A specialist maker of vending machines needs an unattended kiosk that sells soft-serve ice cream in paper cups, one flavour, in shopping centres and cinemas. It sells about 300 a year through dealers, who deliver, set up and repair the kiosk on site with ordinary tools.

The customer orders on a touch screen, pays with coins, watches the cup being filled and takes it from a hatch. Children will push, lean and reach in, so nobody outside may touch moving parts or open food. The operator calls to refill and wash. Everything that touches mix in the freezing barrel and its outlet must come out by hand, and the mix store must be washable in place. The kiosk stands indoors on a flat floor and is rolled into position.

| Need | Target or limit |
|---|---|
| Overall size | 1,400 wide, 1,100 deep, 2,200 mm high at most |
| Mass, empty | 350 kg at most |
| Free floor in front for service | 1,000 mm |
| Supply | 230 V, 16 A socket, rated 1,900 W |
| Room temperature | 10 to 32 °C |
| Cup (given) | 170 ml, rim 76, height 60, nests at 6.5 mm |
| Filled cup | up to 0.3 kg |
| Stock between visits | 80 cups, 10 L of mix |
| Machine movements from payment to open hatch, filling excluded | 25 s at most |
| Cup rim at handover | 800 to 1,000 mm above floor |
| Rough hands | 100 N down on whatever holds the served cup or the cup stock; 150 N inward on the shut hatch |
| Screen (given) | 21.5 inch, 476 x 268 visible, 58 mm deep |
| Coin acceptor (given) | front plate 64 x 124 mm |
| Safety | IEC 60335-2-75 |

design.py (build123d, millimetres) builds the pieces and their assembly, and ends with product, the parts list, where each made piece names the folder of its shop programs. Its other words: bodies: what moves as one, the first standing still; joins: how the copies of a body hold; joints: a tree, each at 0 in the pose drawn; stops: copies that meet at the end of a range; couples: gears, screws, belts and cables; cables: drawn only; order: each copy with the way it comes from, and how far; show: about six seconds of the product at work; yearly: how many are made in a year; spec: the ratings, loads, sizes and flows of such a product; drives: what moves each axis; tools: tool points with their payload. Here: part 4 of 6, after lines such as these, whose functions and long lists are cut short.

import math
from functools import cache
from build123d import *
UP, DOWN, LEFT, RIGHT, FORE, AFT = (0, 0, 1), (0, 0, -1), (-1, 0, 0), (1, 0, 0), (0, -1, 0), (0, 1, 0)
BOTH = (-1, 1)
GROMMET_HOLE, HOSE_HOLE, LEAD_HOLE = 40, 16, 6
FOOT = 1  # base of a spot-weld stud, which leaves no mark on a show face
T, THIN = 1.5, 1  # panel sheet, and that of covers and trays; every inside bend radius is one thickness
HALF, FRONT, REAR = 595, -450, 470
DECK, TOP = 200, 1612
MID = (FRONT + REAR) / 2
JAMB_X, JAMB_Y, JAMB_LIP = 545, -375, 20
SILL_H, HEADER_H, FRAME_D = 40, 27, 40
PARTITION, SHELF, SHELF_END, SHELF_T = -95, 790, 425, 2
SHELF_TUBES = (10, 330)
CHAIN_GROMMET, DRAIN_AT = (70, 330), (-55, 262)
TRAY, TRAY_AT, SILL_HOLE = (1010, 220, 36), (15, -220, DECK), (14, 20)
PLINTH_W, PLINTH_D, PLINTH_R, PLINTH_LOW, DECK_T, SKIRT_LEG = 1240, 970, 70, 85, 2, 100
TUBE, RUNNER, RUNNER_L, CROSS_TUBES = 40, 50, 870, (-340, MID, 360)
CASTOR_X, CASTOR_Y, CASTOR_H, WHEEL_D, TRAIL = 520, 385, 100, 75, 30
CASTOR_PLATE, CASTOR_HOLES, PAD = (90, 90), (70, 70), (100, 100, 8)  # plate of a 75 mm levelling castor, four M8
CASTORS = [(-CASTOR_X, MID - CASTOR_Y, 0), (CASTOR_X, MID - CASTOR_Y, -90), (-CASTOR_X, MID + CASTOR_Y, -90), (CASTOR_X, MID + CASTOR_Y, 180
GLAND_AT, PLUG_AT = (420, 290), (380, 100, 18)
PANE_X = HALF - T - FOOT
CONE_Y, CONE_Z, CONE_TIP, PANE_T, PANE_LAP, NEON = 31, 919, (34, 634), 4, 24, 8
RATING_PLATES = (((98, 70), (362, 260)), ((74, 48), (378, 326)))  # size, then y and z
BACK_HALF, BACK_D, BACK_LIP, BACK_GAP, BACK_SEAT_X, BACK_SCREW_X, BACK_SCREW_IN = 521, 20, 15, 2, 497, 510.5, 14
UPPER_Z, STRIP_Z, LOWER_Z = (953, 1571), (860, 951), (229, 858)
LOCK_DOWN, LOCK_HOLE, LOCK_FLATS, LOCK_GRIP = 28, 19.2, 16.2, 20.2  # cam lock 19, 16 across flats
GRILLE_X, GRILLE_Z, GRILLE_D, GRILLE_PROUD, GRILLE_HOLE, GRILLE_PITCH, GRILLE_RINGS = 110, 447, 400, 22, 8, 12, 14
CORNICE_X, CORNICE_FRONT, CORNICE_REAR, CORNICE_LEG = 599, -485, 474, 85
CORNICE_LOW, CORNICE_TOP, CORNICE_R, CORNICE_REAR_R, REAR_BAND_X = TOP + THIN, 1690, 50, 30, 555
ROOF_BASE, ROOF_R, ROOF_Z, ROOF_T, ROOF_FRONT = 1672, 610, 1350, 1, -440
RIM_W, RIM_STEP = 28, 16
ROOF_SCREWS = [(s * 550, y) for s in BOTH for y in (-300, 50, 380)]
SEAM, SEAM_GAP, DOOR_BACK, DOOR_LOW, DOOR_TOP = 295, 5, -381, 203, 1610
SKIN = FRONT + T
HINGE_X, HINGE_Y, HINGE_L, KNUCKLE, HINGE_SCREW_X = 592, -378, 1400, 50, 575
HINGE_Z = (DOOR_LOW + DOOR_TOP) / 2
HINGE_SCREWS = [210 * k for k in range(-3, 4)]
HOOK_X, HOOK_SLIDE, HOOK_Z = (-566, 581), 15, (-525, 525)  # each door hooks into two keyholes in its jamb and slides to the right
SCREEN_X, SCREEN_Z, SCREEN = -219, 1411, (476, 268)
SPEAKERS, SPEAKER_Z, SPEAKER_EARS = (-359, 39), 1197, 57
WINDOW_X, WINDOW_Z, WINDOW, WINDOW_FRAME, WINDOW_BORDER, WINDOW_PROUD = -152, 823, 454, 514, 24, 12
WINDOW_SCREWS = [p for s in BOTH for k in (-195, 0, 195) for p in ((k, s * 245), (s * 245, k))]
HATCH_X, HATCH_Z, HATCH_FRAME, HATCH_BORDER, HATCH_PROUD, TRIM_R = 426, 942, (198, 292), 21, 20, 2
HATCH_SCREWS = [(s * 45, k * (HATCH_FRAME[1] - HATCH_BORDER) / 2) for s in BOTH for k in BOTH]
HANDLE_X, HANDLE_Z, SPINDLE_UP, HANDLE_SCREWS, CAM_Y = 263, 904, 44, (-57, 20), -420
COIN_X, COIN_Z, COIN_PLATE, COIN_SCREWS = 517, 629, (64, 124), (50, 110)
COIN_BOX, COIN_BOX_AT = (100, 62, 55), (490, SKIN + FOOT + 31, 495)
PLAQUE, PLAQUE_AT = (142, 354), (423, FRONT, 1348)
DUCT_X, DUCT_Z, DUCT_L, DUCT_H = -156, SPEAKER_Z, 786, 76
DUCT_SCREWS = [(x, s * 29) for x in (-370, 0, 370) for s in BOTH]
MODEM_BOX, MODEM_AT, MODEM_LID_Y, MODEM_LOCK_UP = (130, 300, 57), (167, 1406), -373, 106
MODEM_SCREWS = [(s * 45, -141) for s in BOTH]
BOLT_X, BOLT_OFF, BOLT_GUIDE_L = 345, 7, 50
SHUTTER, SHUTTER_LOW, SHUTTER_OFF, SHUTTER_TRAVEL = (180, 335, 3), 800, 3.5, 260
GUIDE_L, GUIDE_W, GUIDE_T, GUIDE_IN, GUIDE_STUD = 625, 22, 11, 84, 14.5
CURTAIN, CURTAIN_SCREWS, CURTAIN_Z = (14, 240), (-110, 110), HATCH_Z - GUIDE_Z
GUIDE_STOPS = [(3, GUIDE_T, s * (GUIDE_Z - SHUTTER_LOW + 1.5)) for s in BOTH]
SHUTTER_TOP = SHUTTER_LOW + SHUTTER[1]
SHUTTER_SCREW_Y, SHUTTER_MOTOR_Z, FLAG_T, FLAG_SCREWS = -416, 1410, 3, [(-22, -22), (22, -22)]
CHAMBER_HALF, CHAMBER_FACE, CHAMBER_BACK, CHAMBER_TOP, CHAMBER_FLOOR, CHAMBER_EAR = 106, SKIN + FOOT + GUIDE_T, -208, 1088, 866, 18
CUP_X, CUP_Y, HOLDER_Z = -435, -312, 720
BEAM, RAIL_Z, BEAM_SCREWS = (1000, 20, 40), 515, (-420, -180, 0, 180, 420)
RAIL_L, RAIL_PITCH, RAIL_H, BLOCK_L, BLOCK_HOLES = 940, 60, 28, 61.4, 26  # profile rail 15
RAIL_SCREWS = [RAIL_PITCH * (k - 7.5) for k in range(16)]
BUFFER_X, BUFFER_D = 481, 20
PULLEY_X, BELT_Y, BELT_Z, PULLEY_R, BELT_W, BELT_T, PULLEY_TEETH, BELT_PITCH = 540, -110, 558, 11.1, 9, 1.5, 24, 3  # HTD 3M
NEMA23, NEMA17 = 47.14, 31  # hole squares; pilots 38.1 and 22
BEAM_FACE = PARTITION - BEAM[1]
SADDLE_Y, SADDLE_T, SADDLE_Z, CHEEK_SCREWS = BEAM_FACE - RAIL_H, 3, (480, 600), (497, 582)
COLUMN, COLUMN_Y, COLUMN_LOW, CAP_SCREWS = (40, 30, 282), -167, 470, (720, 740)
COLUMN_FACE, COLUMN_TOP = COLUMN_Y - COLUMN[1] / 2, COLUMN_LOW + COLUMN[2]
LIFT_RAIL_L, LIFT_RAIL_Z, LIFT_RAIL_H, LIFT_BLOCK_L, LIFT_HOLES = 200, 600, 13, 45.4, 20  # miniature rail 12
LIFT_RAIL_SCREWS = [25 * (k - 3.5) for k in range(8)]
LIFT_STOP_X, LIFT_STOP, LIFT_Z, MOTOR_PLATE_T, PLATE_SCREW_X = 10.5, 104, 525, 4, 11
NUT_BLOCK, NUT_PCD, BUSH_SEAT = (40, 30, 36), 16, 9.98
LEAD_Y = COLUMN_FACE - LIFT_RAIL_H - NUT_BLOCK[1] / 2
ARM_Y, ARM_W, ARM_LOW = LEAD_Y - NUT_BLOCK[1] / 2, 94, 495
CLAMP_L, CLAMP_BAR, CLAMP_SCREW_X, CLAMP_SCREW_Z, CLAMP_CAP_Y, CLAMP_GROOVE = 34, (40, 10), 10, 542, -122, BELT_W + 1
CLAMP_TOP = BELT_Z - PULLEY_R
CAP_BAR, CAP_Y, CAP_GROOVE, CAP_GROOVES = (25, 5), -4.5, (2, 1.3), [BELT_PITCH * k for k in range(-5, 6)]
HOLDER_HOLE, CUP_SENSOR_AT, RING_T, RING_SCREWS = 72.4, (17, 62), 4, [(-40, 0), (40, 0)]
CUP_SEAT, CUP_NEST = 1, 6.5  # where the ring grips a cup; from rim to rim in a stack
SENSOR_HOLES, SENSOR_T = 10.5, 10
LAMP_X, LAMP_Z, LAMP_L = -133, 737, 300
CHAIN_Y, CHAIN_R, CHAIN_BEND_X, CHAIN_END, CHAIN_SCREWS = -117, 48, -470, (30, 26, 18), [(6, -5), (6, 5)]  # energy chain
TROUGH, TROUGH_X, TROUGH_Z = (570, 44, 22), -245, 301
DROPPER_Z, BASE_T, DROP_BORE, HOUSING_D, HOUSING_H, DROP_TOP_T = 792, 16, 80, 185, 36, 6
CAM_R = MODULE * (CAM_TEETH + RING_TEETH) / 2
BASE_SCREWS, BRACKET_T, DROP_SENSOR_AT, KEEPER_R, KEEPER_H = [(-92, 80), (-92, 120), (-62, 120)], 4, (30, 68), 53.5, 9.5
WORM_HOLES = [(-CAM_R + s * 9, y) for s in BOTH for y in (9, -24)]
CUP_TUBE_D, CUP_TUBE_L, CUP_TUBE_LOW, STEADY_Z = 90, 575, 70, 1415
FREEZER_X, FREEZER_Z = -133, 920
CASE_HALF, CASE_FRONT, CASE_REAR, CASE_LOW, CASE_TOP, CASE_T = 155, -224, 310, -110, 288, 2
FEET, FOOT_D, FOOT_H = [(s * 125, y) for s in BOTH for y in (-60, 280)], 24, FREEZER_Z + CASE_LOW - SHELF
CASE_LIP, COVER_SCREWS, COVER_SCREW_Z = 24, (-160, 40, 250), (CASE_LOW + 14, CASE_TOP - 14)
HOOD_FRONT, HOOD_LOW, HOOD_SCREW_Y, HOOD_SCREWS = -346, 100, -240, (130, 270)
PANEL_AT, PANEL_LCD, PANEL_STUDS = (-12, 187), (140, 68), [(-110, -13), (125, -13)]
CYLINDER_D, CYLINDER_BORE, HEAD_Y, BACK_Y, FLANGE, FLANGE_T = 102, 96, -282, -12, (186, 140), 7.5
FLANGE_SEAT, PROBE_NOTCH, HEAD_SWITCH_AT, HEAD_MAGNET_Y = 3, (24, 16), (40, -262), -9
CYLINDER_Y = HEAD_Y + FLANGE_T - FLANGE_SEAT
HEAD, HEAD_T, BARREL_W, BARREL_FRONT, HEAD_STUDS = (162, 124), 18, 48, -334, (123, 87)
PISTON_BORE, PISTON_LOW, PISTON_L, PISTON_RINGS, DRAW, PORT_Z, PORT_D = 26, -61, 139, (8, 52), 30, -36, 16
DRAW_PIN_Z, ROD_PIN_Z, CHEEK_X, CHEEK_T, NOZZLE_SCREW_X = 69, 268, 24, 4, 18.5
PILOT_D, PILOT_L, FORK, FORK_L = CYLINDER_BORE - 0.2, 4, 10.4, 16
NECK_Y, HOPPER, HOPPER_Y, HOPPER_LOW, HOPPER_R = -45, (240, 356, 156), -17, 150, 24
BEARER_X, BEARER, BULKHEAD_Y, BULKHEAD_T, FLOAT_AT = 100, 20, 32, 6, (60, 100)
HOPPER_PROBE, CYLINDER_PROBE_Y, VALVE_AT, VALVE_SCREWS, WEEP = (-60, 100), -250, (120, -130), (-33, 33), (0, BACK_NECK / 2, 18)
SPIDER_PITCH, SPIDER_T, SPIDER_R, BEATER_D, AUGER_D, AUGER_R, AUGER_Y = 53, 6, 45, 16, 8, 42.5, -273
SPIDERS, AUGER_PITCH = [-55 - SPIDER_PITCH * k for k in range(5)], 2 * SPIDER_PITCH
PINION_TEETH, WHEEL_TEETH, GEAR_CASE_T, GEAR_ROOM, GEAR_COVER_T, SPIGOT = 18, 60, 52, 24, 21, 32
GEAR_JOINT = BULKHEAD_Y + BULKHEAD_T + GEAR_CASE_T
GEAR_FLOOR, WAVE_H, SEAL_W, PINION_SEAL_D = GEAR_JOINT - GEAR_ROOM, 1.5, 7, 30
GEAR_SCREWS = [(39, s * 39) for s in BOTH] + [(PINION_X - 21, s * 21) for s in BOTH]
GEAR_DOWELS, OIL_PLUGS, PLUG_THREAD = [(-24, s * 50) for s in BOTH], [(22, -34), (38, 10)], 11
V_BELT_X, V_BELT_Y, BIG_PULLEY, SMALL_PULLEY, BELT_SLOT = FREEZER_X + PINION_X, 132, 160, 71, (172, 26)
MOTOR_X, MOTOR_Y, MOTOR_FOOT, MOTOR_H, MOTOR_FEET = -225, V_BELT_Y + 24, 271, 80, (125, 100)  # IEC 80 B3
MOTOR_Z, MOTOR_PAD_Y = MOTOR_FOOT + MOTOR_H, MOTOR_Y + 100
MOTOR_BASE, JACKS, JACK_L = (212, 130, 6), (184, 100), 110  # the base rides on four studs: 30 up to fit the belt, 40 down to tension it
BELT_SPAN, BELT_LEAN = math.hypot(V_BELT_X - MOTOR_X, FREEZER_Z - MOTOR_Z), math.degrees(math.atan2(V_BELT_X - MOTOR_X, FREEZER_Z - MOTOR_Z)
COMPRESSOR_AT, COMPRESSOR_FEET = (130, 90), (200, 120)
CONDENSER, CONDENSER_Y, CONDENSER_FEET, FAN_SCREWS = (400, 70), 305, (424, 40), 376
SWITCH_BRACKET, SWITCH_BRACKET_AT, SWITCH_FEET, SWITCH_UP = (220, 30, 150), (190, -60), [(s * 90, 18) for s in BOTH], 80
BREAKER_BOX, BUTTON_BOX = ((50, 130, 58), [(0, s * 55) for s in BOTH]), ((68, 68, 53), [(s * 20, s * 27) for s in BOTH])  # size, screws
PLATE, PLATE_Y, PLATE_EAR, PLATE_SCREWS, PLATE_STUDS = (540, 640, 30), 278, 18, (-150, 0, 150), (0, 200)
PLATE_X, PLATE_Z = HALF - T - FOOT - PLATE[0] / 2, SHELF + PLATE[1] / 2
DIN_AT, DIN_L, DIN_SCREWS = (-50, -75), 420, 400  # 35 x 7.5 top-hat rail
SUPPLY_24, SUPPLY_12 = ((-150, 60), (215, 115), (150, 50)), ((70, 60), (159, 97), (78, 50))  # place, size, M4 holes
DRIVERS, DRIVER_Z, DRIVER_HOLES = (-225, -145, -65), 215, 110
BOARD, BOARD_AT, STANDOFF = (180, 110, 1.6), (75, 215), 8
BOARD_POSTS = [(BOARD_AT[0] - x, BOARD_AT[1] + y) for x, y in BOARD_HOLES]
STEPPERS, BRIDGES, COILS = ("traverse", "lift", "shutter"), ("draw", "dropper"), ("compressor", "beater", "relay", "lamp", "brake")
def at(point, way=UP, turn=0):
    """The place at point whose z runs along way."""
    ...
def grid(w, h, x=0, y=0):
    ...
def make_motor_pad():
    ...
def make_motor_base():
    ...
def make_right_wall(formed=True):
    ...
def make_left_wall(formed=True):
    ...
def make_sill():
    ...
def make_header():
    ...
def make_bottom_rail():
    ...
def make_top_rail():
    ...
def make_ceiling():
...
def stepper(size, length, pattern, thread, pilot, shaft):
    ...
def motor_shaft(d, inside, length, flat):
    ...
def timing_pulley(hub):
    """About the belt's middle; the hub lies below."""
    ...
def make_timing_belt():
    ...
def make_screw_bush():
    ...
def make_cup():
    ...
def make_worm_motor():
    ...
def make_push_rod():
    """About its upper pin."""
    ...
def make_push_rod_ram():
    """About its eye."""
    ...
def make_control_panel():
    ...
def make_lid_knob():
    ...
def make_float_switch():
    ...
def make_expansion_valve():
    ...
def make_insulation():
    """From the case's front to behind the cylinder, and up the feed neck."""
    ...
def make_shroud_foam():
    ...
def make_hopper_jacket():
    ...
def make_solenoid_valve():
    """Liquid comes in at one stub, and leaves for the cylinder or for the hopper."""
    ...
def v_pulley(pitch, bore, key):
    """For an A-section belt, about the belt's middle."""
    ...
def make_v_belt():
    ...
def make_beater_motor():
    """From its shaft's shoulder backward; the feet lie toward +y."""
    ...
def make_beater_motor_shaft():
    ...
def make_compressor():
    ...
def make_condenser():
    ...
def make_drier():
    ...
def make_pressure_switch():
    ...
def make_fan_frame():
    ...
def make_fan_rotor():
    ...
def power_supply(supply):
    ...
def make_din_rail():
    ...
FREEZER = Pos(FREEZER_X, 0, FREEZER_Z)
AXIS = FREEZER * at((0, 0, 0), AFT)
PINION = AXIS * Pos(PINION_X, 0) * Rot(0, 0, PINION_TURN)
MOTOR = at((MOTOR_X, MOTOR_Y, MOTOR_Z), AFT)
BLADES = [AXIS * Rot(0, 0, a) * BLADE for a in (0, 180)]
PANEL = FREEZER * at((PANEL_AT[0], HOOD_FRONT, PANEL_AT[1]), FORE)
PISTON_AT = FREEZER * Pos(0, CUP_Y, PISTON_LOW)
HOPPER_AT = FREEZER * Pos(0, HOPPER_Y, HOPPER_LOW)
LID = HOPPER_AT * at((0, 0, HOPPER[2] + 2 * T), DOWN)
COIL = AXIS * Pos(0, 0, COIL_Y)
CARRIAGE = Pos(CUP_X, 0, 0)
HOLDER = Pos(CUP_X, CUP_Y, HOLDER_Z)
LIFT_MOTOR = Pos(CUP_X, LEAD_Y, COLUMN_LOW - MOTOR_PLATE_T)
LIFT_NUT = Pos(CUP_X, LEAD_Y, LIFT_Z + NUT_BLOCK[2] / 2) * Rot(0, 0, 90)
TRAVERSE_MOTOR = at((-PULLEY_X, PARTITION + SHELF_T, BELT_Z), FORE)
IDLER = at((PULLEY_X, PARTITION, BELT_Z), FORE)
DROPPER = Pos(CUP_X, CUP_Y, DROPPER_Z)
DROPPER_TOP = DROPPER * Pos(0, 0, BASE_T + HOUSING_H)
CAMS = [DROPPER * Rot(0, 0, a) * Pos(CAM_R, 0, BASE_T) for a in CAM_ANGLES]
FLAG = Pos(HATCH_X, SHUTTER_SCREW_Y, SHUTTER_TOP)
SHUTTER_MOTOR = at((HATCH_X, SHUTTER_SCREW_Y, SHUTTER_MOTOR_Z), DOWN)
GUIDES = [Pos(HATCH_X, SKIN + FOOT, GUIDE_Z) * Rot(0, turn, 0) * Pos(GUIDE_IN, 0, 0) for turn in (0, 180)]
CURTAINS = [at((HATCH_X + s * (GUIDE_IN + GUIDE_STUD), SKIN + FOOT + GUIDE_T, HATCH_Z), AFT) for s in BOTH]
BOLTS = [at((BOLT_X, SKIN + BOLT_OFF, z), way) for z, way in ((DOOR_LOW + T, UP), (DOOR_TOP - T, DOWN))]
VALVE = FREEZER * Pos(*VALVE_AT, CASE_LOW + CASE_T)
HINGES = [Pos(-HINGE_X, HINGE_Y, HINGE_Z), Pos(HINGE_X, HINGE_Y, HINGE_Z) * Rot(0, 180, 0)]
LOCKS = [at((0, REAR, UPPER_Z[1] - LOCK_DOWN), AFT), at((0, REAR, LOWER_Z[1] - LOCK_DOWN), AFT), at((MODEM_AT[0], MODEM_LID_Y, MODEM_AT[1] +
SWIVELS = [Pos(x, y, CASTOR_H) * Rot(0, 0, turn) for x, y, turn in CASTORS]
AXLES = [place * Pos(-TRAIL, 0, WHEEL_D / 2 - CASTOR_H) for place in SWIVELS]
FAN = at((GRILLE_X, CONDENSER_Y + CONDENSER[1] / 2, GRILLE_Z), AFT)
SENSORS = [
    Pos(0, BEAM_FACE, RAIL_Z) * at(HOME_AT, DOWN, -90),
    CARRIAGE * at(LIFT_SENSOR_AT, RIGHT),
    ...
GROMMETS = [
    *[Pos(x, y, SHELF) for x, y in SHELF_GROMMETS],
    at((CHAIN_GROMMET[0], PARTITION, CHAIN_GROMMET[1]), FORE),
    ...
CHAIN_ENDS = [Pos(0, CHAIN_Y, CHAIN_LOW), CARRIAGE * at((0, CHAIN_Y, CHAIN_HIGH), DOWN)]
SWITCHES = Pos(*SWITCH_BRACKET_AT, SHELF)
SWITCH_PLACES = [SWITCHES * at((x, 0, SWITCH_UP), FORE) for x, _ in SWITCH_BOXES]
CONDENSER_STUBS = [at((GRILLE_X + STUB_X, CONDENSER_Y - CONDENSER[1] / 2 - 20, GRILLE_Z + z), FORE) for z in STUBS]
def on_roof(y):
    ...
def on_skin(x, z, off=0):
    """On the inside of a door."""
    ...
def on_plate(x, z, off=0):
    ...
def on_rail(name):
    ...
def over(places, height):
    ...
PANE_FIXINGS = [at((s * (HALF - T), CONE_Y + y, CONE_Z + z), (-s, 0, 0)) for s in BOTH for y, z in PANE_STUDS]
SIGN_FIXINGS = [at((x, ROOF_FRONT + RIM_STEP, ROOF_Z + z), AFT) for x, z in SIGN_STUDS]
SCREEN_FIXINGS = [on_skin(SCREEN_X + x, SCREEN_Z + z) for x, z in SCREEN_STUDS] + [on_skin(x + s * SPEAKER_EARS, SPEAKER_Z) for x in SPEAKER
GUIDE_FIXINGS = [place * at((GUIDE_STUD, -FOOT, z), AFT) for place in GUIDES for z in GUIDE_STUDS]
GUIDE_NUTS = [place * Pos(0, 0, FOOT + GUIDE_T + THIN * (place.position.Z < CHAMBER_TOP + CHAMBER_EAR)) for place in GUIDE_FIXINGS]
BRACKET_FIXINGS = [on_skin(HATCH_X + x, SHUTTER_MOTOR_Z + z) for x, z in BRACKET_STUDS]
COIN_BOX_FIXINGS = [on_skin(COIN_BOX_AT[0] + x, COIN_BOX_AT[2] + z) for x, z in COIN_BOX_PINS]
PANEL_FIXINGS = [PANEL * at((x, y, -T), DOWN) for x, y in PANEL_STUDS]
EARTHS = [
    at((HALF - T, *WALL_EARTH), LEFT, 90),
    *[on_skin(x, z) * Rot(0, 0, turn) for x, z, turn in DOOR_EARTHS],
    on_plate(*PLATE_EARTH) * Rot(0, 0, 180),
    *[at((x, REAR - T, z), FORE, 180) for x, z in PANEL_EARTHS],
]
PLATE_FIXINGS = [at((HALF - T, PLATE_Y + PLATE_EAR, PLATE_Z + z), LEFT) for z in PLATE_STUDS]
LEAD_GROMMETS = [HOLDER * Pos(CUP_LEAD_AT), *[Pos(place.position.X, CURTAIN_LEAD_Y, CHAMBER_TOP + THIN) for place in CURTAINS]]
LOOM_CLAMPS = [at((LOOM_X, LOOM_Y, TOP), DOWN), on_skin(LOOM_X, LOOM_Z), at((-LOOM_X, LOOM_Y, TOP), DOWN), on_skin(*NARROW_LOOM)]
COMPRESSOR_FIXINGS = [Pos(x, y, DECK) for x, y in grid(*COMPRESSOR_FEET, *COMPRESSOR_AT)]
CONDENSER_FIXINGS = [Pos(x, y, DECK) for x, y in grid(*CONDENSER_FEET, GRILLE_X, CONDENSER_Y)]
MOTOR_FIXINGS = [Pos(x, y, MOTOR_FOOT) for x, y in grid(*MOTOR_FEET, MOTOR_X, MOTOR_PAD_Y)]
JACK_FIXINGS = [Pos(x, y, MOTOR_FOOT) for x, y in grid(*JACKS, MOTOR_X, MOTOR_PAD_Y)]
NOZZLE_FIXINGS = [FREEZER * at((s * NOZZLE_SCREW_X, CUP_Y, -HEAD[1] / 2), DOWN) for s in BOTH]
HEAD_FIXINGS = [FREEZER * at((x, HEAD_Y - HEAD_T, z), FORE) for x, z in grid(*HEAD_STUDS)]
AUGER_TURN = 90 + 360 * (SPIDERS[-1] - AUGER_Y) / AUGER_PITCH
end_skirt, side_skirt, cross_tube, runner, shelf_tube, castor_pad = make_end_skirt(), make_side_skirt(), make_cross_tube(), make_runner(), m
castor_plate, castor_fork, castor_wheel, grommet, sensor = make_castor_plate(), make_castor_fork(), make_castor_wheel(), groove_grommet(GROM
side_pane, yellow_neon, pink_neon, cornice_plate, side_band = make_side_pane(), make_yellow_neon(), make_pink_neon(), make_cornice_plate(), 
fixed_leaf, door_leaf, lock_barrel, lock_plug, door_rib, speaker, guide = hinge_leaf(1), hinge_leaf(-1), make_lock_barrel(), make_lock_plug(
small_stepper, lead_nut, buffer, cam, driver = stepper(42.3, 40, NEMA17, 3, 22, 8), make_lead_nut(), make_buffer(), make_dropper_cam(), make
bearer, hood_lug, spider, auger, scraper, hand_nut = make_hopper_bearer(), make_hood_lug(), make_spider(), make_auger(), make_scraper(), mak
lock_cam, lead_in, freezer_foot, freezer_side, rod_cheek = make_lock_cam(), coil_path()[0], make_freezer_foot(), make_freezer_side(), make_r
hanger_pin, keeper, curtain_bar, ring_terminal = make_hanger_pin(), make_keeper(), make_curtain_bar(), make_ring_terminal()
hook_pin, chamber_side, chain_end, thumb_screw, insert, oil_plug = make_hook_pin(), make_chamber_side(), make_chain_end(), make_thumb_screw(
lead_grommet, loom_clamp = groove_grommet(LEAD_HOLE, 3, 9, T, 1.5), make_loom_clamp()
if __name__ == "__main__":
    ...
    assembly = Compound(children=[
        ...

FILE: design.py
        *[Pos(0, MID, PLINTH_LOW) * Rot(0, 0, a) * Pos(PLINTH_W / 2, 0) * side_skirt for a in (0, 180)],  # Side skirt
        *[Pos(0, y, DECK - DECK_T - TUBE / 2) * cross_tube for y in CROSS_TUBES],  # Cross tube
        *[Pos(s * CASTOR_X, MID, CASTOR_H + PAD[2] + RUNNER / 2) * Rot(0, 0, 90) * runner for s in BOTH],  # Runner
        *[Pos(x, y, CASTOR_H) * castor_pad for x, y, _ in CASTORS],  # Castor pad
        *[Pos(x, y, CASTOR_H) * castor_plate for x, y, _ in CASTORS],  # Castor plate
        *[place * castor_fork for place in SWIVELS],  # Castor fork
        *[place * castor_wheel for place in AXLES],  # Castor wheel
        *[at((*p, CASTOR_H - 3), DOWN) * hex_bolt(8, 12) for x, y, _ in CASTORS for p in grid(*CASTOR_HOLES, x, y)],  # Castor bolt
        Pos(MOTOR_X, MOTOR_PAD_Y, DECK) * make_motor_pad(),  # Motor pad-1
        Location() * make_left_wall(),  # Left wall-1
        Location() * make_right_wall(),  # Right wall-1
        Location() * make_partition(),  # Partition-1
        *[Pos(0, y, SHELF - SHELF_T - TUBE / 2) * shelf_tube for y in SHELF_TUBES],  # Shelf tube
        Pos(0, JAMB_Y, DECK) * make_sill(),  # Sill-1
        Pos(0, JAMB_Y, TOP - HEADER_H) * make_header(),  # Header-1
        Pos(0, REAR, DECK) * make_bottom_rail(),  # Bottom rail-1
        Pos(0, REAR, TOP) * Rot(0, 180, 0) * make_top_rail(),  # Top rail-1
        Pos(0, 0, TOP) * make_ceiling(),  # Ceiling-1
        Pos(TRAY_AT) * make_drip_tray(),  # Drip tray-1
        *[at((x, CONE_Y, CONE_Z), RIGHT) * side_pane for x in (-PANE_X, PANE_X - PANE_T)],  # Side pane
        *[at((x, CONE_Y, CONE_Z), RIGHT) * yellow_neon for x in (-PANE_X - NEON, PANE_X)],  # Yellow neon

        *[at((x, CONE_Y, CONE_Z), RIGHT) * pink_neon for x in (-PANE_X - NEON, PANE_X)],  # Pink neon
        *[place * weld_stud(12) for place in PANE_FIXINGS],  # Pane stud
        *[place * flange_nut(4) for place in over(PANE_FIXINGS, FOOT + PANE_T)],  # Pane nut
        at((HALF, *RATING_PLATES[0][1]), RIGHT) * make_rating_plate(),  # Rating plate-1
        at((HALF, *RATING_PLATES[1][1]), RIGHT) * make_serial_plate(),  # Serial plate-1
        *[place * grommet for place in GROMMETS],  # Grommet
        at((DRAIN_AT[0], PARTITION, DRAIN_AT[1]), FORE) * groove_grommet(HOSE_HOLE, 10, 20, SHELF_T, 3),  # Hose grommet-1
        *[place * lead_grommet for place in LEAD_GROMMETS],  # Lead grommet
        *[place * loom_clamp for place in LOOM_CLAMPS],  # Loom clamp
        at((*GLAND_AT, DECK - DECK_T), DOWN) * make_gland(),  # Cord gland-1
        Pos(*GLAND_AT, DECK) * nut(20, 26, 6),  # Gland nut-1
        at(PLUG_AT, FORE) * make_mains_plug(),  # Mains plug-1
        at((0, REAR, sum(UPPER_Z) / 2), FORE) * make_upper_panel(),  # Upper back panel-1
        at((0, REAR, sum(LOWER_Z) / 2), FORE) * make_lower_panel(),  # Lower back panel-1
        at((0, REAR, sum(STRIP_Z) / 2), FORE) * make_middle_strip(),  # Middle strip-1
        at((GRILLE_X, REAR - T, GRILLE_Z), FORE) * make_fan_duct(),  # Fan duct-1
        at((GRILLE_X, REAR, GRILLE_Z), AFT) * make_grille_rim(),  # Grille rim-1
        at((GRILLE_X, REAR + GRILLE_PROUD - T, GRILLE_Z), AFT) * make_grille(),  # Grille-1
        *[at((s * BACK_SCREW_X, REAR - BACK_D + T, z), AFT) * tapping_screw(4.2, 13) for z in back_screw_heights() for s in BOTH],  # Back screw
        *[place * lock_barrel for place in LOCKS],  # Lock barrel
        *[place * lock_plug for place in LOCKS],  # Lock plug
        *[place * lock_cam for place in over(LOCKS, -LOCK_GRIP)],  # Lock cam
        *[place * at((0, 0, -LOCK_GRIP - 2), DOWN) * button_screw(4, 8) for place in LOCKS],  # Lock screw
        *[place * nut(19, 22, 3) for place in over(LOCKS, -T - 3)],  # Lock nut
        *[Pos(0, 0, z) * cornice_plate for z in (CORNICE_LOW, ROOF_BASE - T)],  # Cornice plate
        Pos(0, CORNICE_FRONT, CORNICE_LOW) * make_front_band(),  # Front band-1
        *[Pos(0, 0, (CORNICE_LOW + CORNICE_TOP) / 2) * Rot(0, a, 0) * side_band for a in (0, 180)],  # Side band
        at((0, CORNICE_REAR, (CORNICE_LOW + ROOF_BASE) / 2), FORE) * make_rear_band(),  # Rear band-1
        on_roof(ROOF_FRONT) * make_roof_skin(),  # Roof skin-1
        on_roof(CORNICE_REAR - T + ROOF_T) * make_gable(),  # Gable-1
        on_roof(ROOF_FRONT + T) * make_outer_rim(),  # Outer rim-1
        on_roof(ROOF_FRONT) * make_rim_step(),  # Rim step-1
        on_roof(ROOF_FRONT + RIM_STEP) * make_inner_rim(),  # Inner rim-1
        on_roof(ROOF_FRONT + RIM_STEP + FOOT + PANE_T) * make_sign(),  # Sign-1
        *[place * weld_stud(12) for place in SIGN_FIXINGS],  # Sign stud
        *[place * flange_nut(4) for place in over(SIGN_FIXINGS, FOOT + PANE_T)],  # Sign nut
        Pos(0, -385, ROOF_BASE) * flat_plate(800, 14, 2, 8),  # Sign light-1
        *[at((x, y, TOP), DOWN) * tapping_screw(4.2, 13) for x, y in ROOF_SCREWS],  # Roof screw
        Location() * make_main_door(),  # Main door-1
        Pos(0, 0, DOOR_TOP) * make_main_top_cap(),  # Main top cap-1
        Pos(0, 0, DOOR_LOW) * make_main_bottom_cap(),  # Main bottom cap-1
        *[Pos(DUCT_X, SKIN, DUCT_Z) * Rot(0, a, 0) * door_rib for a in (0, 180)],  # Door rib
        at((DUCT_X, DOOR_BACK, DUCT_Z), FORE) * make_duct_cover(),  # Duct cover-1
        *[at((DUCT_X + x, DOOR_BACK, DUCT_Z + z), AFT) * tapping_screw(3.5, 9.5) for x, z in DUCT_SCREWS],  # Duct screw
        *[place * fixed_leaf for place in HINGES],  # Hinge fixed leaf
        *[place * door_leaf for place in HINGES],  # Hinge door leaf
        *[at((s * HINGE_SCREW_X, JAMB_Y + T, HINGE_Z + z), AFT) * button_screw(4, 6) for s in BOTH for z in HINGE_SCREWS],  # Hinge screw
        *[at((x, JAMB_Y, HINGE_Z + z), AFT) * hook_pin for x in HOOK_X for z in HOOK_Z],  # Hook pin
        on_skin(SCREEN_X, SCREEN_Z) * make_screen(),  # Screen-1
        at((SCREEN_X, SKIN, SCREEN_Z), FORE) * flat_plate(SCREEN[0] - 1, SCREEN[1] - 1, 1, 1),  # Screen glass-1
        *[on_skin(x, SPEAKER_Z) * speaker for x in SPEAKERS],  # Speaker
        *[place * weld_stud(12) for place in SCREEN_FIXINGS],  # Screen stud
        *[place * flange_nut(4) for place in over(SCREEN_FIXINGS, FOOT + 2)],  # Screen nut
        on_skin(*MODEM_AT) * Rot(0, 0, 180) * make_modem_box(),  # Modem box-1
        on_skin(MODEM_AT[0], MODEM_AT[1] - 30, T) * flat_plate(80, 110, 5, 26),  # Modem-1
        at((MODEM_AT[0], MODEM_LID_Y, MODEM_AT[1]), FORE) * make_modem_lid(),  # Modem lid-1
        *[at((MODEM_AT[0] + x, MODEM_LID_Y, MODEM_AT[1] + z), AFT) * tapping_screw(3.5, 9.5) for x, z in MODEM_SCREWS],  # Modem screw
        at((WINDOW_X, FRONT, WINDOW_Z), FORE) * make_window_frame(),  # Window frame-1
        on_skin(WINDOW_X, WINDOW_Z) * make_window_pane(),  # Window pane-1
        *[on_skin(WINDOW_X + x, WINDOW_Z + z, PANE_T) * tapping_screw(3.5, 13) for x, z in WINDOW_SCREWS],  # Window screw
        at((HANDLE_X, FRONT, HANDLE_Z), FORE) * make_handle_case(),  # Handle case-1
        at((HANDLE_X, FRONT, HANDLE_Z + SPINDLE_UP), FORE) * make_handle(),  # Handle-1
        at((HANDLE_X, CAM_Y, HANDLE_Z + SPINDLE_UP), AFT) * make_handle_cam(),  # Handle cam-1
        at((HANDLE_X, CAM_Y + 3, HANDLE_Z + SPINDLE_UP), AFT) * button_screw(5, 10),  # Cam screw-1
        *[on_skin(HANDLE_X, HANDLE_Z + z) * button_screw(4, 6) for z in HANDLE_SCREWS],  # Handle screw
        Location() * make_narrow_door(),  # Narrow door-1
        Pos(0, 0, DOOR_TOP) * make_narrow_top_cap(),  # Narrow top cap-1
        Pos(0, 0, DOOR_LOW) * make_narrow_bottom_cap(),  # Narrow bottom cap-1
        *[place * ring(8.4, 2 * BOLT_OFF, BOLT_GUIDE_L) for place in BOLTS],  # Bolt guide
        *[place * at((0, 0, BOLT_GUIDE_L + 10), DOWN) * headed_pin(8, 75, 13, 10) for place in BOLTS],  # Door bolt
        at(PLAQUE_AT, FORE) * make_plaque(),  # Plaque-1
        at((HATCH_X, FRONT, HATCH_Z), FORE) * make_hatch_frame(),  # Hatch frame-1
        *[on_skin(HATCH_X + x, HATCH_Z + z) * tapping_screw(3.5, 9.5) for x, z in HATCH_SCREWS],  # Hatch screw
        at((COIN_X, FRONT, COIN_Z), FORE) * make_coin_acceptor(),  # Coin acceptor-1
        *[at((x, FRONT - 3, z), FORE) * button_screw(4, 10) for x, z in grid(*COIN_SCREWS, COIN_X, COIN_Z)],  # Coin screw
        *[on_skin(x, z) * nut(4) for x, z in grid(*COIN_SCREWS, COIN_X, COIN_Z)],  # Coin nut
        Pos(COIN_BOX_AT) * make_coin_box(),  # Coin box-1
        *[place * weld_stud(12) for place in BRACKET_FIXINGS],  # Door stud
        *[place * flange_nut(4) for place in over(BRACKET_FIXINGS, FOOT + 2)],  # Door nut
        *[place * hanger_pin for place in COIN_BOX_FIXINGS],  # Hanger pin
        at((HATCH_X, SKIN + SHUTTER_OFF + SHUTTER[2], SHUTTER_TOP), FORE) * make_shutter(),  # Shutter-1
        Pos(HATCH_X, SKIN + SHUTTER_OFF, SHUTTER_LOW) * make_safety_edge(),  # Safety edge-1
        *[place * guide for place in GUIDES],  # Shutter guide
        *[place * at(p, FORE) * plain_rod(3, 0, GUIDE_T + FOOT) for place in GUIDES for p in GUIDE_STOPS],  # Shutter stop
        *[place * weld_stud(20) for place in GUIDE_FIXINGS],  # Guide stud
        *[place * flange_nut(4) for place in GUIDE_NUTS],  # Guide nut
        FLAG * make_shutter_flag(),  # Shutter flag-1
        *[at((HATCH_X + x, SKIN + SHUTTER_OFF, SHUTTER_TOP + z), FORE) * button_screw(3, 12) for x, z in FLAG_SCREWS],  # Flag screw
        *[on_skin(HATCH_X + x, SHUTTER_TOP + z, SHUTTER_OFF + SHUTTER[2] + FLAG_T) * lock_nut(3, 4) for x, z in FLAG_SCREWS],  # Flag nut
        Pos(SHUTTER_MOTOR.position) * make_shutter_motor_bracket(),  # Shutter motor bracket-1
        SHUTTER_MOTOR * Rot(0, 0, 180) * stepper(42.3, 70, NEMA17, 3, 22, 8),  # Shutter motor-1
        SHUTTER_MOTOR * plain_rod(8, -19, 300),  # Shutter lead screw-1
        FLAG * at((0, 0, -FLAG_T), DOWN) * lead_nut,  # Shutter lead nut-1
        *[SHUTTER_MOTOR * Pos(x, y, 2) * socket_screw(3, 6) for x, y in grid(NEMA17, NEMA17)],  # Shutter motor screw
        *[FLAG * at((s * NUT_PCD / 2, 0, -FLAG_T - 3.5), DOWN) * socket_screw(3, 8) for s in BOTH],  # Shutter nut screw
        *[place * curtain_bar for place in CURTAINS],  # Light curtain
        *[place * Pos(0, y, SENSOR_T) * tapping_screw(2.9, 16) for place in CURTAINS for y in CURTAIN_SCREWS],  # Curtain screw
        Pos(HATCH_X, 0, 0) * make_chamber(),  # Chamber-1
        *[Pos(HATCH_X + s * (CHAMBER_HALF + THIN / 2), 0, 0) * chamber_side for s in BOTH],  # Chamber side
        Pos(0, BEAM_FACE, RAIL_Z) * make_beam(),  # Beam-1
        *[at((x, PARTITION + SHELF_T, RAIL_Z), AFT) * socket_screw(6, 16) for x in BEAM_SCREWS],  # Beam screw
        at((0, BEAM_FACE, RAIL_Z), FORE) * profile_rail(15, 15, RAIL_L, RAIL_SCREWS, 4.5, 7.5, 5.3),  # Traverse rail-1
        *[at((x, BEAM_FACE - 9.7, RAIL_Z), FORE) * socket_screw(4, 20) for x in RAIL_SCREWS],  # Rail screw
        at((CUP_X, BEAM_FACE, RAIL_Z), FORE) * rail_block(15, 15, 34, 4.3, RAIL_H, BLOCK_L, BLOCK_HOLES, 4),  # Traverse block-1
        *[at((s * BUFFER_X, BEAM_FACE, RAIL_Z), FORE) * buffer for s in BOTH],  # Buffer
        TRAVERSE_MOTOR * Rot(0, 0, 180) * stepper(56.4, 56, NEMA23, 5, 38.1, 8),  # Traverse motor-1
        TRAVERSE_MOTOR * motor_shaft(8, 19, 21, 7.5),  # Traverse motor shaft-1
        *[TRAVERSE_MOTOR * Pos(x, y, SHELF_T) * socket_screw(5, 8) for x, y in grid(NEMA23, NEMA23)],  # Traverse motor screw
        at((-PULLEY_X, BELT_Y, BELT_Z), FORE) * timing_pulley(True),  # Drive pulley-1
        Pos(-PULLEY_X, BELT_Y + 10.25, BELT_Z + 7.5) * plain_rod(4, -4, 0),  # Pulley set screw-1
        IDLER * make_idler_stud(),  # Idler stud-1
        at((PULLEY_X, BELT_Y - 0.1, BELT_Z), FORE) * timing_pulley(False),  # Idler-1
        IDLER * Pos(0, 0, IDLER_CLIP[0] + 0.02) * make_e_clip(),  # Idler clip-1
        IDLER * at((0, 0, -SHELF_T), DOWN) * ring(5.3, 10, 1),  # Idler washer-1
        IDLER * at((0, 0, -SHELF_T - 1), DOWN) * socket_screw(5, 10),  # Idler screw-1
        at((0, BELT_Y, BELT_Z), FORE) * make_timing_belt(),  # Timing belt-1
        CARRIAGE * make_saddle(),  # Saddle-1
        *[at((x, SADDLE_Y - SADDLE_T, z), FORE) * socket_screw(4, 8) for x, z in grid(BLOCK_HOLES, BLOCK_HOLES, CUP_X, RAIL_Z)],  # Saddle screw
        Pos(CUP_X, BELT_Y, CLAMP_TOP) * make_belt_clamp(),  # Belt clamp-1
        *[at((CUP_X + s * CLAMP_SCREW_X, SADDLE_Y - SADDLE_T, CLAMP_SCREW_Z), FORE) * socket_screw(4, 10) for s in BOTH],  # Clamp screw
        Pos(CUP_X, BELT_Y, CLAMP_TOP) * make_clamp_cap(),  # Clamp cap-1
        *[Pos(CUP_X + s * CLAMP_SCREW_X, CLAMP_CAP_Y, CLAMP_TOP + CAP_BAR[1]) * socket_screw(3, 10) for s in BOTH],  # Clamp cap screw
        Pos(CUP_X, COLUMN_Y, COLUMN_LOW) * make_column(),  # Column-1
        *[at((CUP_X + s * (COLUMN[0] / 2 + SADDLE_T), COLUMN_Y, z), (s, 0, 0)) * socket_screw(5, 12) for s in BOTH for z in (*CHEEK_SCREWS, *CAP_SCREWS)],  # Column screw
        at((CUP_X, COLUMN_FACE, LIFT_RAIL_Z), FORE, 90) * profile_rail(12, 8, LIFT_RAIL_L, LIFT_RAIL_SCREWS, 3.5, 6, 4.5),  # Lift rail-1
        *[at((CUP_X, COLUMN_FACE - 3.5, LIFT_RAIL_Z + z), FORE) * socket_screw(3, 8) for z in LIFT_RAIL_SCREWS],  # Lift rail screw
        at((CUP_X, COLUMN_FACE, LIFT_Z), FORE, 90) * rail_block(12, 8, 27, 3, LIFT_RAIL_H, LIFT_BLOCK_L, LIFT_HOLES, 3),  # Lift block-1
        *[at((CUP_X + LIFT_STOP_X, COLUMN_FACE, LIFT_RAIL_Z + s * LIFT_STOP), FORE) * socket_screw(5, 6) for s in BOTH],  # Lift stop
        LIFT_MOTOR * make_motor_plate(),  # Motor plate-1
        CARRIAGE * make_chain_bracket(),  # Chain bracket-1
        *[at((CUP_X + s * PLATE_SCREW_X, COLUMN_Y, COLUMN_LOW - MOTOR_PLATE_T - 2), DOWN) * socket_screw(5, 16) for s in BOTH],  # Motor plate screw
        Pos(TROUGH_X, PARTITION - TROUGH[1] / 2, TROUGH_Z) * make_chain_trough(),  # Chain trough-1
        *[place * chain_end for place in CHAIN_ENDS],  # Chain end
        *[place * Pos(x, y, 3) * tapping_screw(3.5, 9.5) for place in CHAIN_ENDS for x, y in CHAIN_SCREWS],  # Chain screw
        LIFT_MOTOR * Rot(0, 0, -90) * small_stepper,  # Lift motor-1
        LIFT_MOTOR * plain_rod(8, -19, 300),  # Lift lead screw-1
        LIFT_NUT * lead_nut,  # Lift lead nut-1
        *[LIFT_MOTOR * Pos(x, y, MOTOR_PLATE_T) * socket_screw(3, 8) for x, y in grid(NEMA17, NEMA17)],  # Lift motor screw
        *[LIFT_NUT * Pos(s * NUT_PCD / 2, 0, 3.5) * socket_screw(3, 8) for s in BOTH],  # Lift nut screw
        Pos(CUP_X, LEAD_Y, LIFT_Z) * make_nut_block(),  # Nut block-1
        Pos(CUP_X, LEAD_Y, COLUMN_TOP + 2 * SADDLE_T) * make_column_cap(),  # Column cap-1
        Pos(CUP_X, LEAD_Y, COLUMN_TOP + 2 * SADDLE_T) * make_screw_bush(),  # Screw bush-1
        Pos(CUP_X, ARM_Y, LIFT_Z) * make_lift_arm(),  # Lift arm-1
        *[at((x, ARM_Y - 2, z), FORE) * socket_screw(3, 35) for x, z in grid(LIFT_HOLES, LIFT_HOLES, CUP_X, LIFT_Z)],  # Arm screw
        HOLDER * make_holder(),  # Holder-1
        HOLDER * make_holder_top(),  # Holder top-1
        HOLDER * make_cup_ring(),  # Cup ring-1
        *[HOLDER * Pos(x, y, RING_T) * tapping_screw(2.9, 9.5) for x, y in RING_SCREWS],  # Ring screw
        HOLDER * Pos(0, 0, CUP_SEAT) * make_cup(),  # Cup-1
        *[place * sensor for place in SENSORS[:2]],  # Home switch
        *[place * sensor for place in SENSORS[2:4]],  # Shutter switch
        SENSORS[4] * sensor,  # Door switch-1
        SENSORS[5] * sensor,  # Hall switch-1
        SENSORS[6] * sensor,  # Cup sensor-1
        SENSORS[7] * sensor,  # Hatch switch-1
        SENSORS[8] * sensor,  # Lamp switch-1
        SENSORS[9] * sensor,  # Head switch-1
        *[place * Pos(0, s * SENSOR_HOLES / 2, SENSOR_T) * socket_screw(3, 16) for place in SENSORS[:2] for s in BOTH],  # Home switch screw
        *[place * Pos(0, s * SENSOR_HOLES / 2, SENSOR_T) * tapping_screw(2.9, 16) for place in SENSORS[2:] for s in BOTH],  # Sensor screw
        at((LAMP_X, PARTITION, LAMP_Z), FORE) * make_lamp_holder(),  # Lamp holder-1
        at((LAMP_X, PARTITION - 15, LAMP_Z), RIGHT) * plain_rod(15, 22 - LAMP_L / 2, LAMP_L / 2 - 22),  # Lamp tube-1
        *[at((LAMP_X + s * 110, PARTITION - 1.5, LAMP_Z + 13), FORE) * tapping_screw(3.5, 9.5) for s in BOTH],  # Lamp screw
        DROPPER * make_dropper_bracket(),  # Dropper bracket-1
        Pos(CUP_X, CUP_Y, STEADY_Z) * make_tube_steady(),  # Tube steady-1
        DROPPER * make_dropper_base(),  # Dropper base-1
        *[DROPPER * Pos(x, y, BASE_T) * socket_screw(4, 20) for x, y in BASE_SCREWS],  # Base screw
        DROPPER * Pos(-CAM_R, 0) * make_worm_motor(),  # Dropper motor-1
        DROPPER * Pos(-CAM_R, 0) * Rot(0, 0, 180) * motor_shaft(6, 11, 14, 5.5),  # Dropper motor shaft-1
        *[DROPPER * Pos(x, y, BASE_T - 4) * socket_screw(3, 16) for x, y in WORM_HOLES],  # Dropper motor screw
        DROPPER * Pos(0, 0, BASE_T) * make_ring_gear(),  # Ring gear-1
        *[DROPPER * Pos(x, y, BASE_T) * keeper for x, y in keeper_screws()],  # Keeper
        *[DROPPER * Pos(x, y, BASE_T + KEEPER_H) * socket_screw(4, 20) for x, y in keeper_screws()],  # Keeper screw
        *[place * cam for place in CAMS],  # Dropper cam
        CAMS[3] * Pos(12.5, 0, HOUSING_H - 4) * plain_rod(6, 0, 3),  # Cam magnet-1
        DROPPER * Pos(0, 0, BASE_T) * make_dropper_housing(),  # Dropper housing-1
        DROPPER_TOP * make_dropper_top(),  # Dropper top-1
        *[DROPPER_TOP * Pos(x, y, DROP_TOP_T) * socket_screw(4, 55) for x, y in housing_screws()],  # Housing screw
        DROPPER_TOP * Pos(0, 0, DROP_TOP_T) * make_dropper_collar(),  # Dropper collar-1
        DROPPER * Pos(0, 0, CUP_TUBE_LOW) * make_cup_tube(),  # Cup tube-1
        DROPPER * Pos(0, 0, CUP_TUBE_LOW + CUP_TUBE_L) * make_tube_cap(),  # Tube cap-1
        FREEZER * make_chassis(),  # Freezer chassis-1
        *[Pos(FREEZER_X + x, y, SHELF) * freezer_foot for x, y in FEET],  # Freezer foot
        *[at((FREEZER_X + x, y, SHELF - SHELF_T), DOWN) * socket_screw(6, 16) for x, y in FEET],  # Foot screw
        *[FREEZER * Pos(s * BEARER_X, (CASE_FRONT + CASE_REAR) / 2, HOPPER_LOW - BEARER / 2) * Rot(0, 0, 90) * bearer for s in BOTH],  # Hopper bearer
        FREEZER * at((0, BULKHEAD_Y, 0), FORE) * make_bulkhead(),  # Bulkhead-1
        AXIS * Pos(0, 0, CYLINDER_Y) * make_cylinder(),  # Cylinder-1
        AXIS * make_cylinder_back(),  # Cylinder back-1
        AXIS * at(WEEP, AFT) * make_drain_nipple(),  # Drain nipple-1
        AXIS * Pos(0, 0, HEAD_Y) * make_head_flange(),  # Head flange-1
        AXIS * Pos(0, 0, HEAD_Y + FLANGE_T) * make_head_shroud(),  # Head shroud-1
        AXIS * Pos(0, 0, HEAD_Y + FLANGE_T) * make_shroud_foam(),  # Shroud foam-1
        COIL * make_evaporator(),  # Evaporator-1
        COIL * Location(Plane(lead_in @ 0, z_dir=-(lead_in % 0))) * make_expansion_valve(),  # Expansion valve-1
        COIL * make_insulation(),  # Insulation-1
        FREEZER * Pos(0, NECK_Y) * make_feed_neck(),  # Feed neck-1
        FREEZER * Pos(0, NECK_Y, NECK_TOP - 25) * make_air_tube(),  # Air tube-1
        FREEZER * Pos(0, NECK_Y, NECK_TOP - 15.6) * o_ring(12.5, 2),  # Air tube seal-1
        HOPPER_AT * make_hopper_floor(),  # Hopper floor-1
        HOPPER_AT * Pos(0, 0, T) * make_hopper_wall(),  # Hopper wall-1
        HOPPER_AT * make_hopper_coil(),  # Hopper coil-1
        HOPPER_AT * make_hopper_jacket(),  # Hopper jacket-1
        HOPPER_AT * at((*HOPPER_PROBE, 0), DOWN) * probe(),  # Hopper probe-1
        FREEZER * at((CYLINDER_D / 2, CYLINDER_PROBE_Y, 0), RIGHT, 90) * probe(CYLINDER_D / 2),  # Cylinder probe-1
        VALVE * make_solenoid_valve(),  # Solenoid valve-1
        *[VALVE * Pos(0, y, 2) * tapping_screw(4.2, 9.5) for y in VALVE_SCREWS],  # Valve screw
        HOPPER_AT * Pos(*FLOAT_AT, T) * ring(10, 18, 2),  # Float seal-1
        HOPPER_AT * Pos(*FLOAT_AT, T + 1.6) * make_float_switch(),  # Float switch-1
        HOPPER_AT * at((*FLOAT_AT, 0), DOWN) * nut(10, 14, 4),  # Float nut-1
        FREEZER * Pos(0, HOPPER_Y, CASE_TOP) * make_hopper_collar(),  # Hopper collar-1
        LID * make_hopper_lid(),  # Hopper lid-1
        LID * at((0, 0, 0), DOWN) * make_lid_knob(),  # Lid knob-1
        LID * Pos(0, 0, T) * button_screw(5, 10),  # Knob screw-1
        FREEZER * make_freezer_top(),  # Freezer top-1
        *[FREEZER * Pos(s * (CASE_HALF - T + THIN / 2), 0) * freezer_side for s in BOTH],  # Freezer side
        *[FREEZER * at((s * (CASE_HALF - T + THIN), y, z), (s, 0, 0)) * tapping_screw(4.2, 9.5) for s in BOTH for y in COVER_SCREWS for z in COVER_SCREW_Z],  # Cover screw
        FREEZER * at((0, HOOD_FRONT, (HOOD_LOW + CASE_TOP) / 2), AFT) * make_hood(),  # Hood-1
        *[FREEZER * Pos(0, CASE_FRONT, sum(HOOD_SCREWS) / 2) * Rot(0, a, 0) * Pos(CASE_HALF - T, 0) * hood_lug for a in (0, 180)],  # Hood lug
        *[FREEZER * at((s * CASE_HALF, HOOD_SCREW_Y, z), (s, 0, 0)) * tapping_screw(4.2, 9.5) for s in BOTH for z in HOOD_SCREWS],  # Hood screw

        PANEL * make_fascia(),  # Fascia-1
        PANEL * make_control_panel(),  # Freezer panel-1
        *[place * weld_stud(12) for place in PANEL_FIXINGS],  # Panel stud
        *[place * flange_nut(4) for place in over(PANEL_FIXINGS, FOOT + 2)],  # Panel nut
        PANEL * Pos(0, 0, 2) * flat_plate(PANEL_LCD[0] - 12.2, PANEL_LCD[1] - 12.2, 1, 0.8),  # Freezer display-1
        AXIS * Pos(0, 0, COLLAR_Y) * make_bell_seal(),  # Bell seal-1
        AXIS * Pos(0, 0, TRACK_END - 1.5 - SEAL_W) * ring(2 * TRACK, SPIGOT, SEAL_W),  # Shaft seal-1
        PINION * Pos(0, 0, GEAR_JOINT + GEAR_COVER_T - SEAL_W) * ring(2 * PINION_TRACK, PINION_SEAL_D, SEAL_W),  # Pinion seal-1
        AXIS * Pos(0, 0, GEAR_JOINT) * make_gear_case(),  # Gear case-1
        AXIS * Pos(0, 0, GEAR_JOINT) * make_gear_cover(),  # Gear cover-1
        *[AXIS * Pos(x, y, GEAR_JOINT - 8) * plain_rod(5, 0, 16) for x, y in GEAR_DOWELS],  # Gear dowel
        *[AXIS * Pos(x, y, GEAR_JOINT + GEAR_COVER_T) * socket_screw(6, 80) for x, y in GEAR_SCREWS],  # Gear screw
        *[AXIS * Pos(x, y, GEAR_JOINT + GEAR_COVER_T) * oil_plug for x, y in OIL_PLUGS],  # Oil plug
        AXIS * Pos(0, 0, GEAR_FLOOR - 12 - WAVE_H) * wave_washer(6004),  # Output wave washer-1
        PINION * Pos(0, 0, GEAR_JOINT + 10) * wave_washer(6003),  # Pinion wave washer-1
        AXIS * make_output_shaft(),  # Output shaft-1
        AXIS * make_gear_wheel(),  # Gear wheel-1
        AXIS * parallel_key(WHEEL_KEY),  # Wheel key-1
        *[AXIS * Pos(0, 0, y) * inner_ring(6004) for y in (GEAR_FLOOR - 12, GEAR_JOINT)],  # Output inner ring
        *[AXIS * Pos(0, 0, y) * outer_ring(6004) for y in (GEAR_FLOOR - 12, GEAR_JOINT)],  # Output outer ring
        PINION * make_pinion_shaft(),  # Pinion shaft-1
        *[PINION * Pos(0, 0, y) * inner_ring(6003) for y in (GEAR_FLOOR - 10, GEAR_JOINT)],  # Pinion inner ring
        *[PINION * Pos(0, 0, y) * outer_ring(6003) for y in (GEAR_FLOOR - 10, GEAR_JOINT)],  # Pinion outer ring
        PINION * parallel_key(PULLEY_KEY),  # Pulley key-1
        PINION * Pos(0, 0, V_BELT_Y) * v_pulley(BIG_PULLEY, 16, 5),  # Big pulley-1
        MOTOR * Pos(0, 0, V_BELT_Y - MOTOR_Y) * v_pulley(SMALL_PULLEY, 19, 6),  # Small pulley-1
        *[place * at((0, -r - 10, 17), FORE) * plain_rod(6, -10, 0) for place, r in ((PINION * Pos(0, 0, V_BELT_Y), 7.99), (MOTOR * Pos(0, 0, V_BELT_Y - MOTOR_Y), 9.5))],  # V pulley set screw
        at((V_BELT_X, V_BELT_Y, FREEZER_Z), AFT, BELT_LEAN - 90) * make_v_belt(),  # V belt-1
        MOTOR * make_beater_motor(),  # Beater motor-1
        MOTOR * make_beater_motor_shaft(),  # Beater motor shaft-1
        Pos(MOTOR_X, MOTOR_PAD_Y, MOTOR_FOOT) * make_motor_base(),  # Motor base-1
        *[place * at((0, 0, -MOTOR_BASE[2]), DOWN) * hex_bolt(8, 25) for place in MOTOR_FIXINGS],  # Motor bolt
        *[place * flange_nut(8) for place in over(MOTOR_FIXINGS, 10)],  # Motor foot nut
        *[place * plain_rod(10, -JACK_L, 0) for place in over(JACK_FIXINGS, DECK + 0.5 + JACK_L - MOTOR_FOOT)],  # Motor stud
        *[place * nut(10) for z in (DECK + PAD[2] - MOTOR_FOOT, -MOTOR_BASE[2] - NUTS[10][1], 0) for place in over(JACK_FIXINGS, z)],  # Motor nut
        AXIS * make_beater_shaft(),  # Beater shaft-1
        AXIS * make_beater_hub(),  # Beater hub-1
        *[AXIS * Pos(0, 0, y) * spider for y in SPIDERS],  # Spider
        *[AXIS * Pos(0, 0, AUGER_Y) * Rot(0, 0, AUGER_TURN + a) * auger for a in (0, 180)],  # Auger
        *[place * scraper for place in BLADES],  # Scraper
        FREEZER * Pos(0, HEAD_Y) * make_head(),  # Head-1
        AXIS * Pos(0, 0, HEAD_Y + PILOT_L - 8) * ring(12, 14, 8),  # Nose bush-1
        FREEZER * Pos(HEAD_SWITCH_AT[0], HEAD_Y + HEAD_MAGNET_Y, HEAD[1] / 2 - 3) * plain_rod(6, 0, 3),  # Head magnet-1
        AXIS * Pos(0, 0, HEAD_Y - HEAD_GROOVE[2] + 1.5) * o_ring(104, 3),  # Head seal-1
        *[place * plain_rod(8, -40, 0) for place in over(HEAD_FIXINGS, 40 - HEAD_T - FLANGE_T)],  # Head stud
        *[place * hand_nut for place in HEAD_FIXINGS],  # Hand nut
        FREEZER * Pos(0, CUP_Y, -HEAD[1] / 2 - 3) * make_nozzle(),  # Nozzle-1
        *[place * insert for place in NOZZLE_FIXINGS],  # Nozzle insert
        *[place * thumb_screw for place in over(NOZZLE_FIXINGS, 3)],  # Nozzle screw
        PISTON_AT * make_piston(),  # Piston-1
        *[PISTON_AT * Pos(0, 0, z) * o_ring(21.2, 2.65) for z in PISTON_RINGS],  # Piston seal
        FREEZER * at((PISTON_R + 6, CUP_Y, DRAW_PIN_Z), LEFT) * make_draw_pin(),  # Draw pin-1
        *[FREEZER * Pos(s * CHEEK_X, CUP_Y, ROD_PIN_Z) * rod_cheek for s in BOTH],  # Rod cheek
        FREEZER * Pos(0, CUP_Y, ROD_PIN_Z) * make_push_rod(),  # Push rod-1
        FREEZER * Pos(0, CUP_Y, DRAW_PIN_Z) * make_push_rod_ram(),  # Push rod ram-1
        FREEZER * at((CHEEK_X + CHEEK_T / 2, CUP_Y, ROD_PIN_Z), RIGHT) * socket_screw(6, 60),  # Rod bolt-1
        FREEZER * at((-CHEEK_X - CHEEK_T / 2, CUP_Y, ROD_PIN_Z), LEFT) * lock_nut(6, 7),  # Rod nut-1
        Pos(*COMPRESSOR_AT, DECK) * make_compressor(),  # Compressor-1
        Pos(GRILLE_X, CONDENSER_Y, DECK) * make_condenser(),  # Condenser-1
        CONDENSER_STUBS[0] * make_drier(),  # Filter drier-1
        CONDENSER_STUBS[1] * make_pressure_switch(),  # Pressure switch-1
        *[place * clinch_stud(6, 25) for place in over(COMPRESSOR_FIXINGS + CONDENSER_FIXINGS, -DECK_T)],  # Deck stud
        *[place * flange_nut(6) for place in over(COMPRESSOR_FIXINGS, 16) + over(CONDENSER_FIXINGS, 2)],  # Deck nut
        FAN * make_fan_frame(),  # Fan frame-1
        FAN * make_fan_rotor(),  # Fan rotor-1
        *[FAN * Pos(x, y, T) * tapping_screw(4.2, 13) for x, y in grid(FAN_SCREWS, FAN_SCREWS)],  # Fan screw
        on_plate(0, 0, -T) * make_electrical_plate(),  # Electrical plate-1
        *[at((PLATE_X + x, PLATE_Y + PLATE_EAR, SHELF - SHELF_T), DOWN) * tapping_screw(4.2, 13) for x in PLATE_SCREWS],  # Plate screw
        *[place * weld_stud(12) for place in PLATE_FIXINGS],  # Plate stud
        *[place * flange_nut(4) for place in over(PLATE_FIXINGS, FOOT + T)],  # Plate nut
        *[place * weld_stud(12) for place in EARTHS],  # Earth stud
        *[place * ring_terminal for place in over(EARTHS, FOOT)],  # Earth terminal
        *[place * flange_nut(4) for place in over(EARTHS, FOOT + 0.8)],  # Earth nut
        on_plate(*SUPPLY_24[0]) * power_supply(SUPPLY_24),  # Drive supply-1
        on_plate(*SUPPLY_12[0]) * power_supply(SUPPLY_12),  # Logic supply-1
        *[at((PLATE_X + x, PLATE_Y, PLATE_Z + z), FORE) * button_screw(4, 5) for x, z in plate_holes()[1]],  # Supply screw
        *[on_plate(x, DRIVER_Z) * driver for x in DRIVERS],  # Stepper driver
        on_plate(*DIN_AT) * make_din_rail(),  # DIN rail-1
        *[on_plate(x, z, 1 if z == DIN_AT[1] else 3) * tapping_screw(3.5, 9.5) for x, z in plate_holes()[0]],  # Gear plate screw
        *[on_rail(name) for name in COILS[:2]],  # Contactor
        on_rail("current"),  # Current sensor-1
        on_rail("lamp"),  # Lamp relay-1
        on_rail("terminals"),  # Terminal row-1
        on_rail("fuses"),  # Fuse row-1
        on_rail("safety"),  # Safety relay-1
        on_rail("relay"),  # Drive relay-1
        *[on_plate(x, z, -T) * ring(3, 4.2, STANDOFF) for x, z in BOARD_POSTS],  # Standoff
        on_plate(*BOARD_AT, STANDOFF - T) * Rot(0, 0, 180) * make_controller_board(),  # Controller board-1
        *[on_plate(x, z, STANDOFF - T + BOARD[2]) * button_screw(3, 6) for x, z in BOARD_POSTS],  # Board screw
        SWITCHES * make_switch_bracket(),  # Switch bracket-1
        *[SWITCHES * Pos(x, y, 2) * tapping_screw(4.2, 9.5) for x, y in SWITCH_FEET],  # Bracket screw
        SWITCH_PLACES[0] * make_breaker(),  # Breaker-1
        SWITCH_PLACES[1] * switch_box(BUTTON_BOX),  # Stop box-1
        SWITCH_PLACES[1] * Pos(0, 0, BUTTON_BOX[0][2]) * make_stop_button(),  # Stop button-1
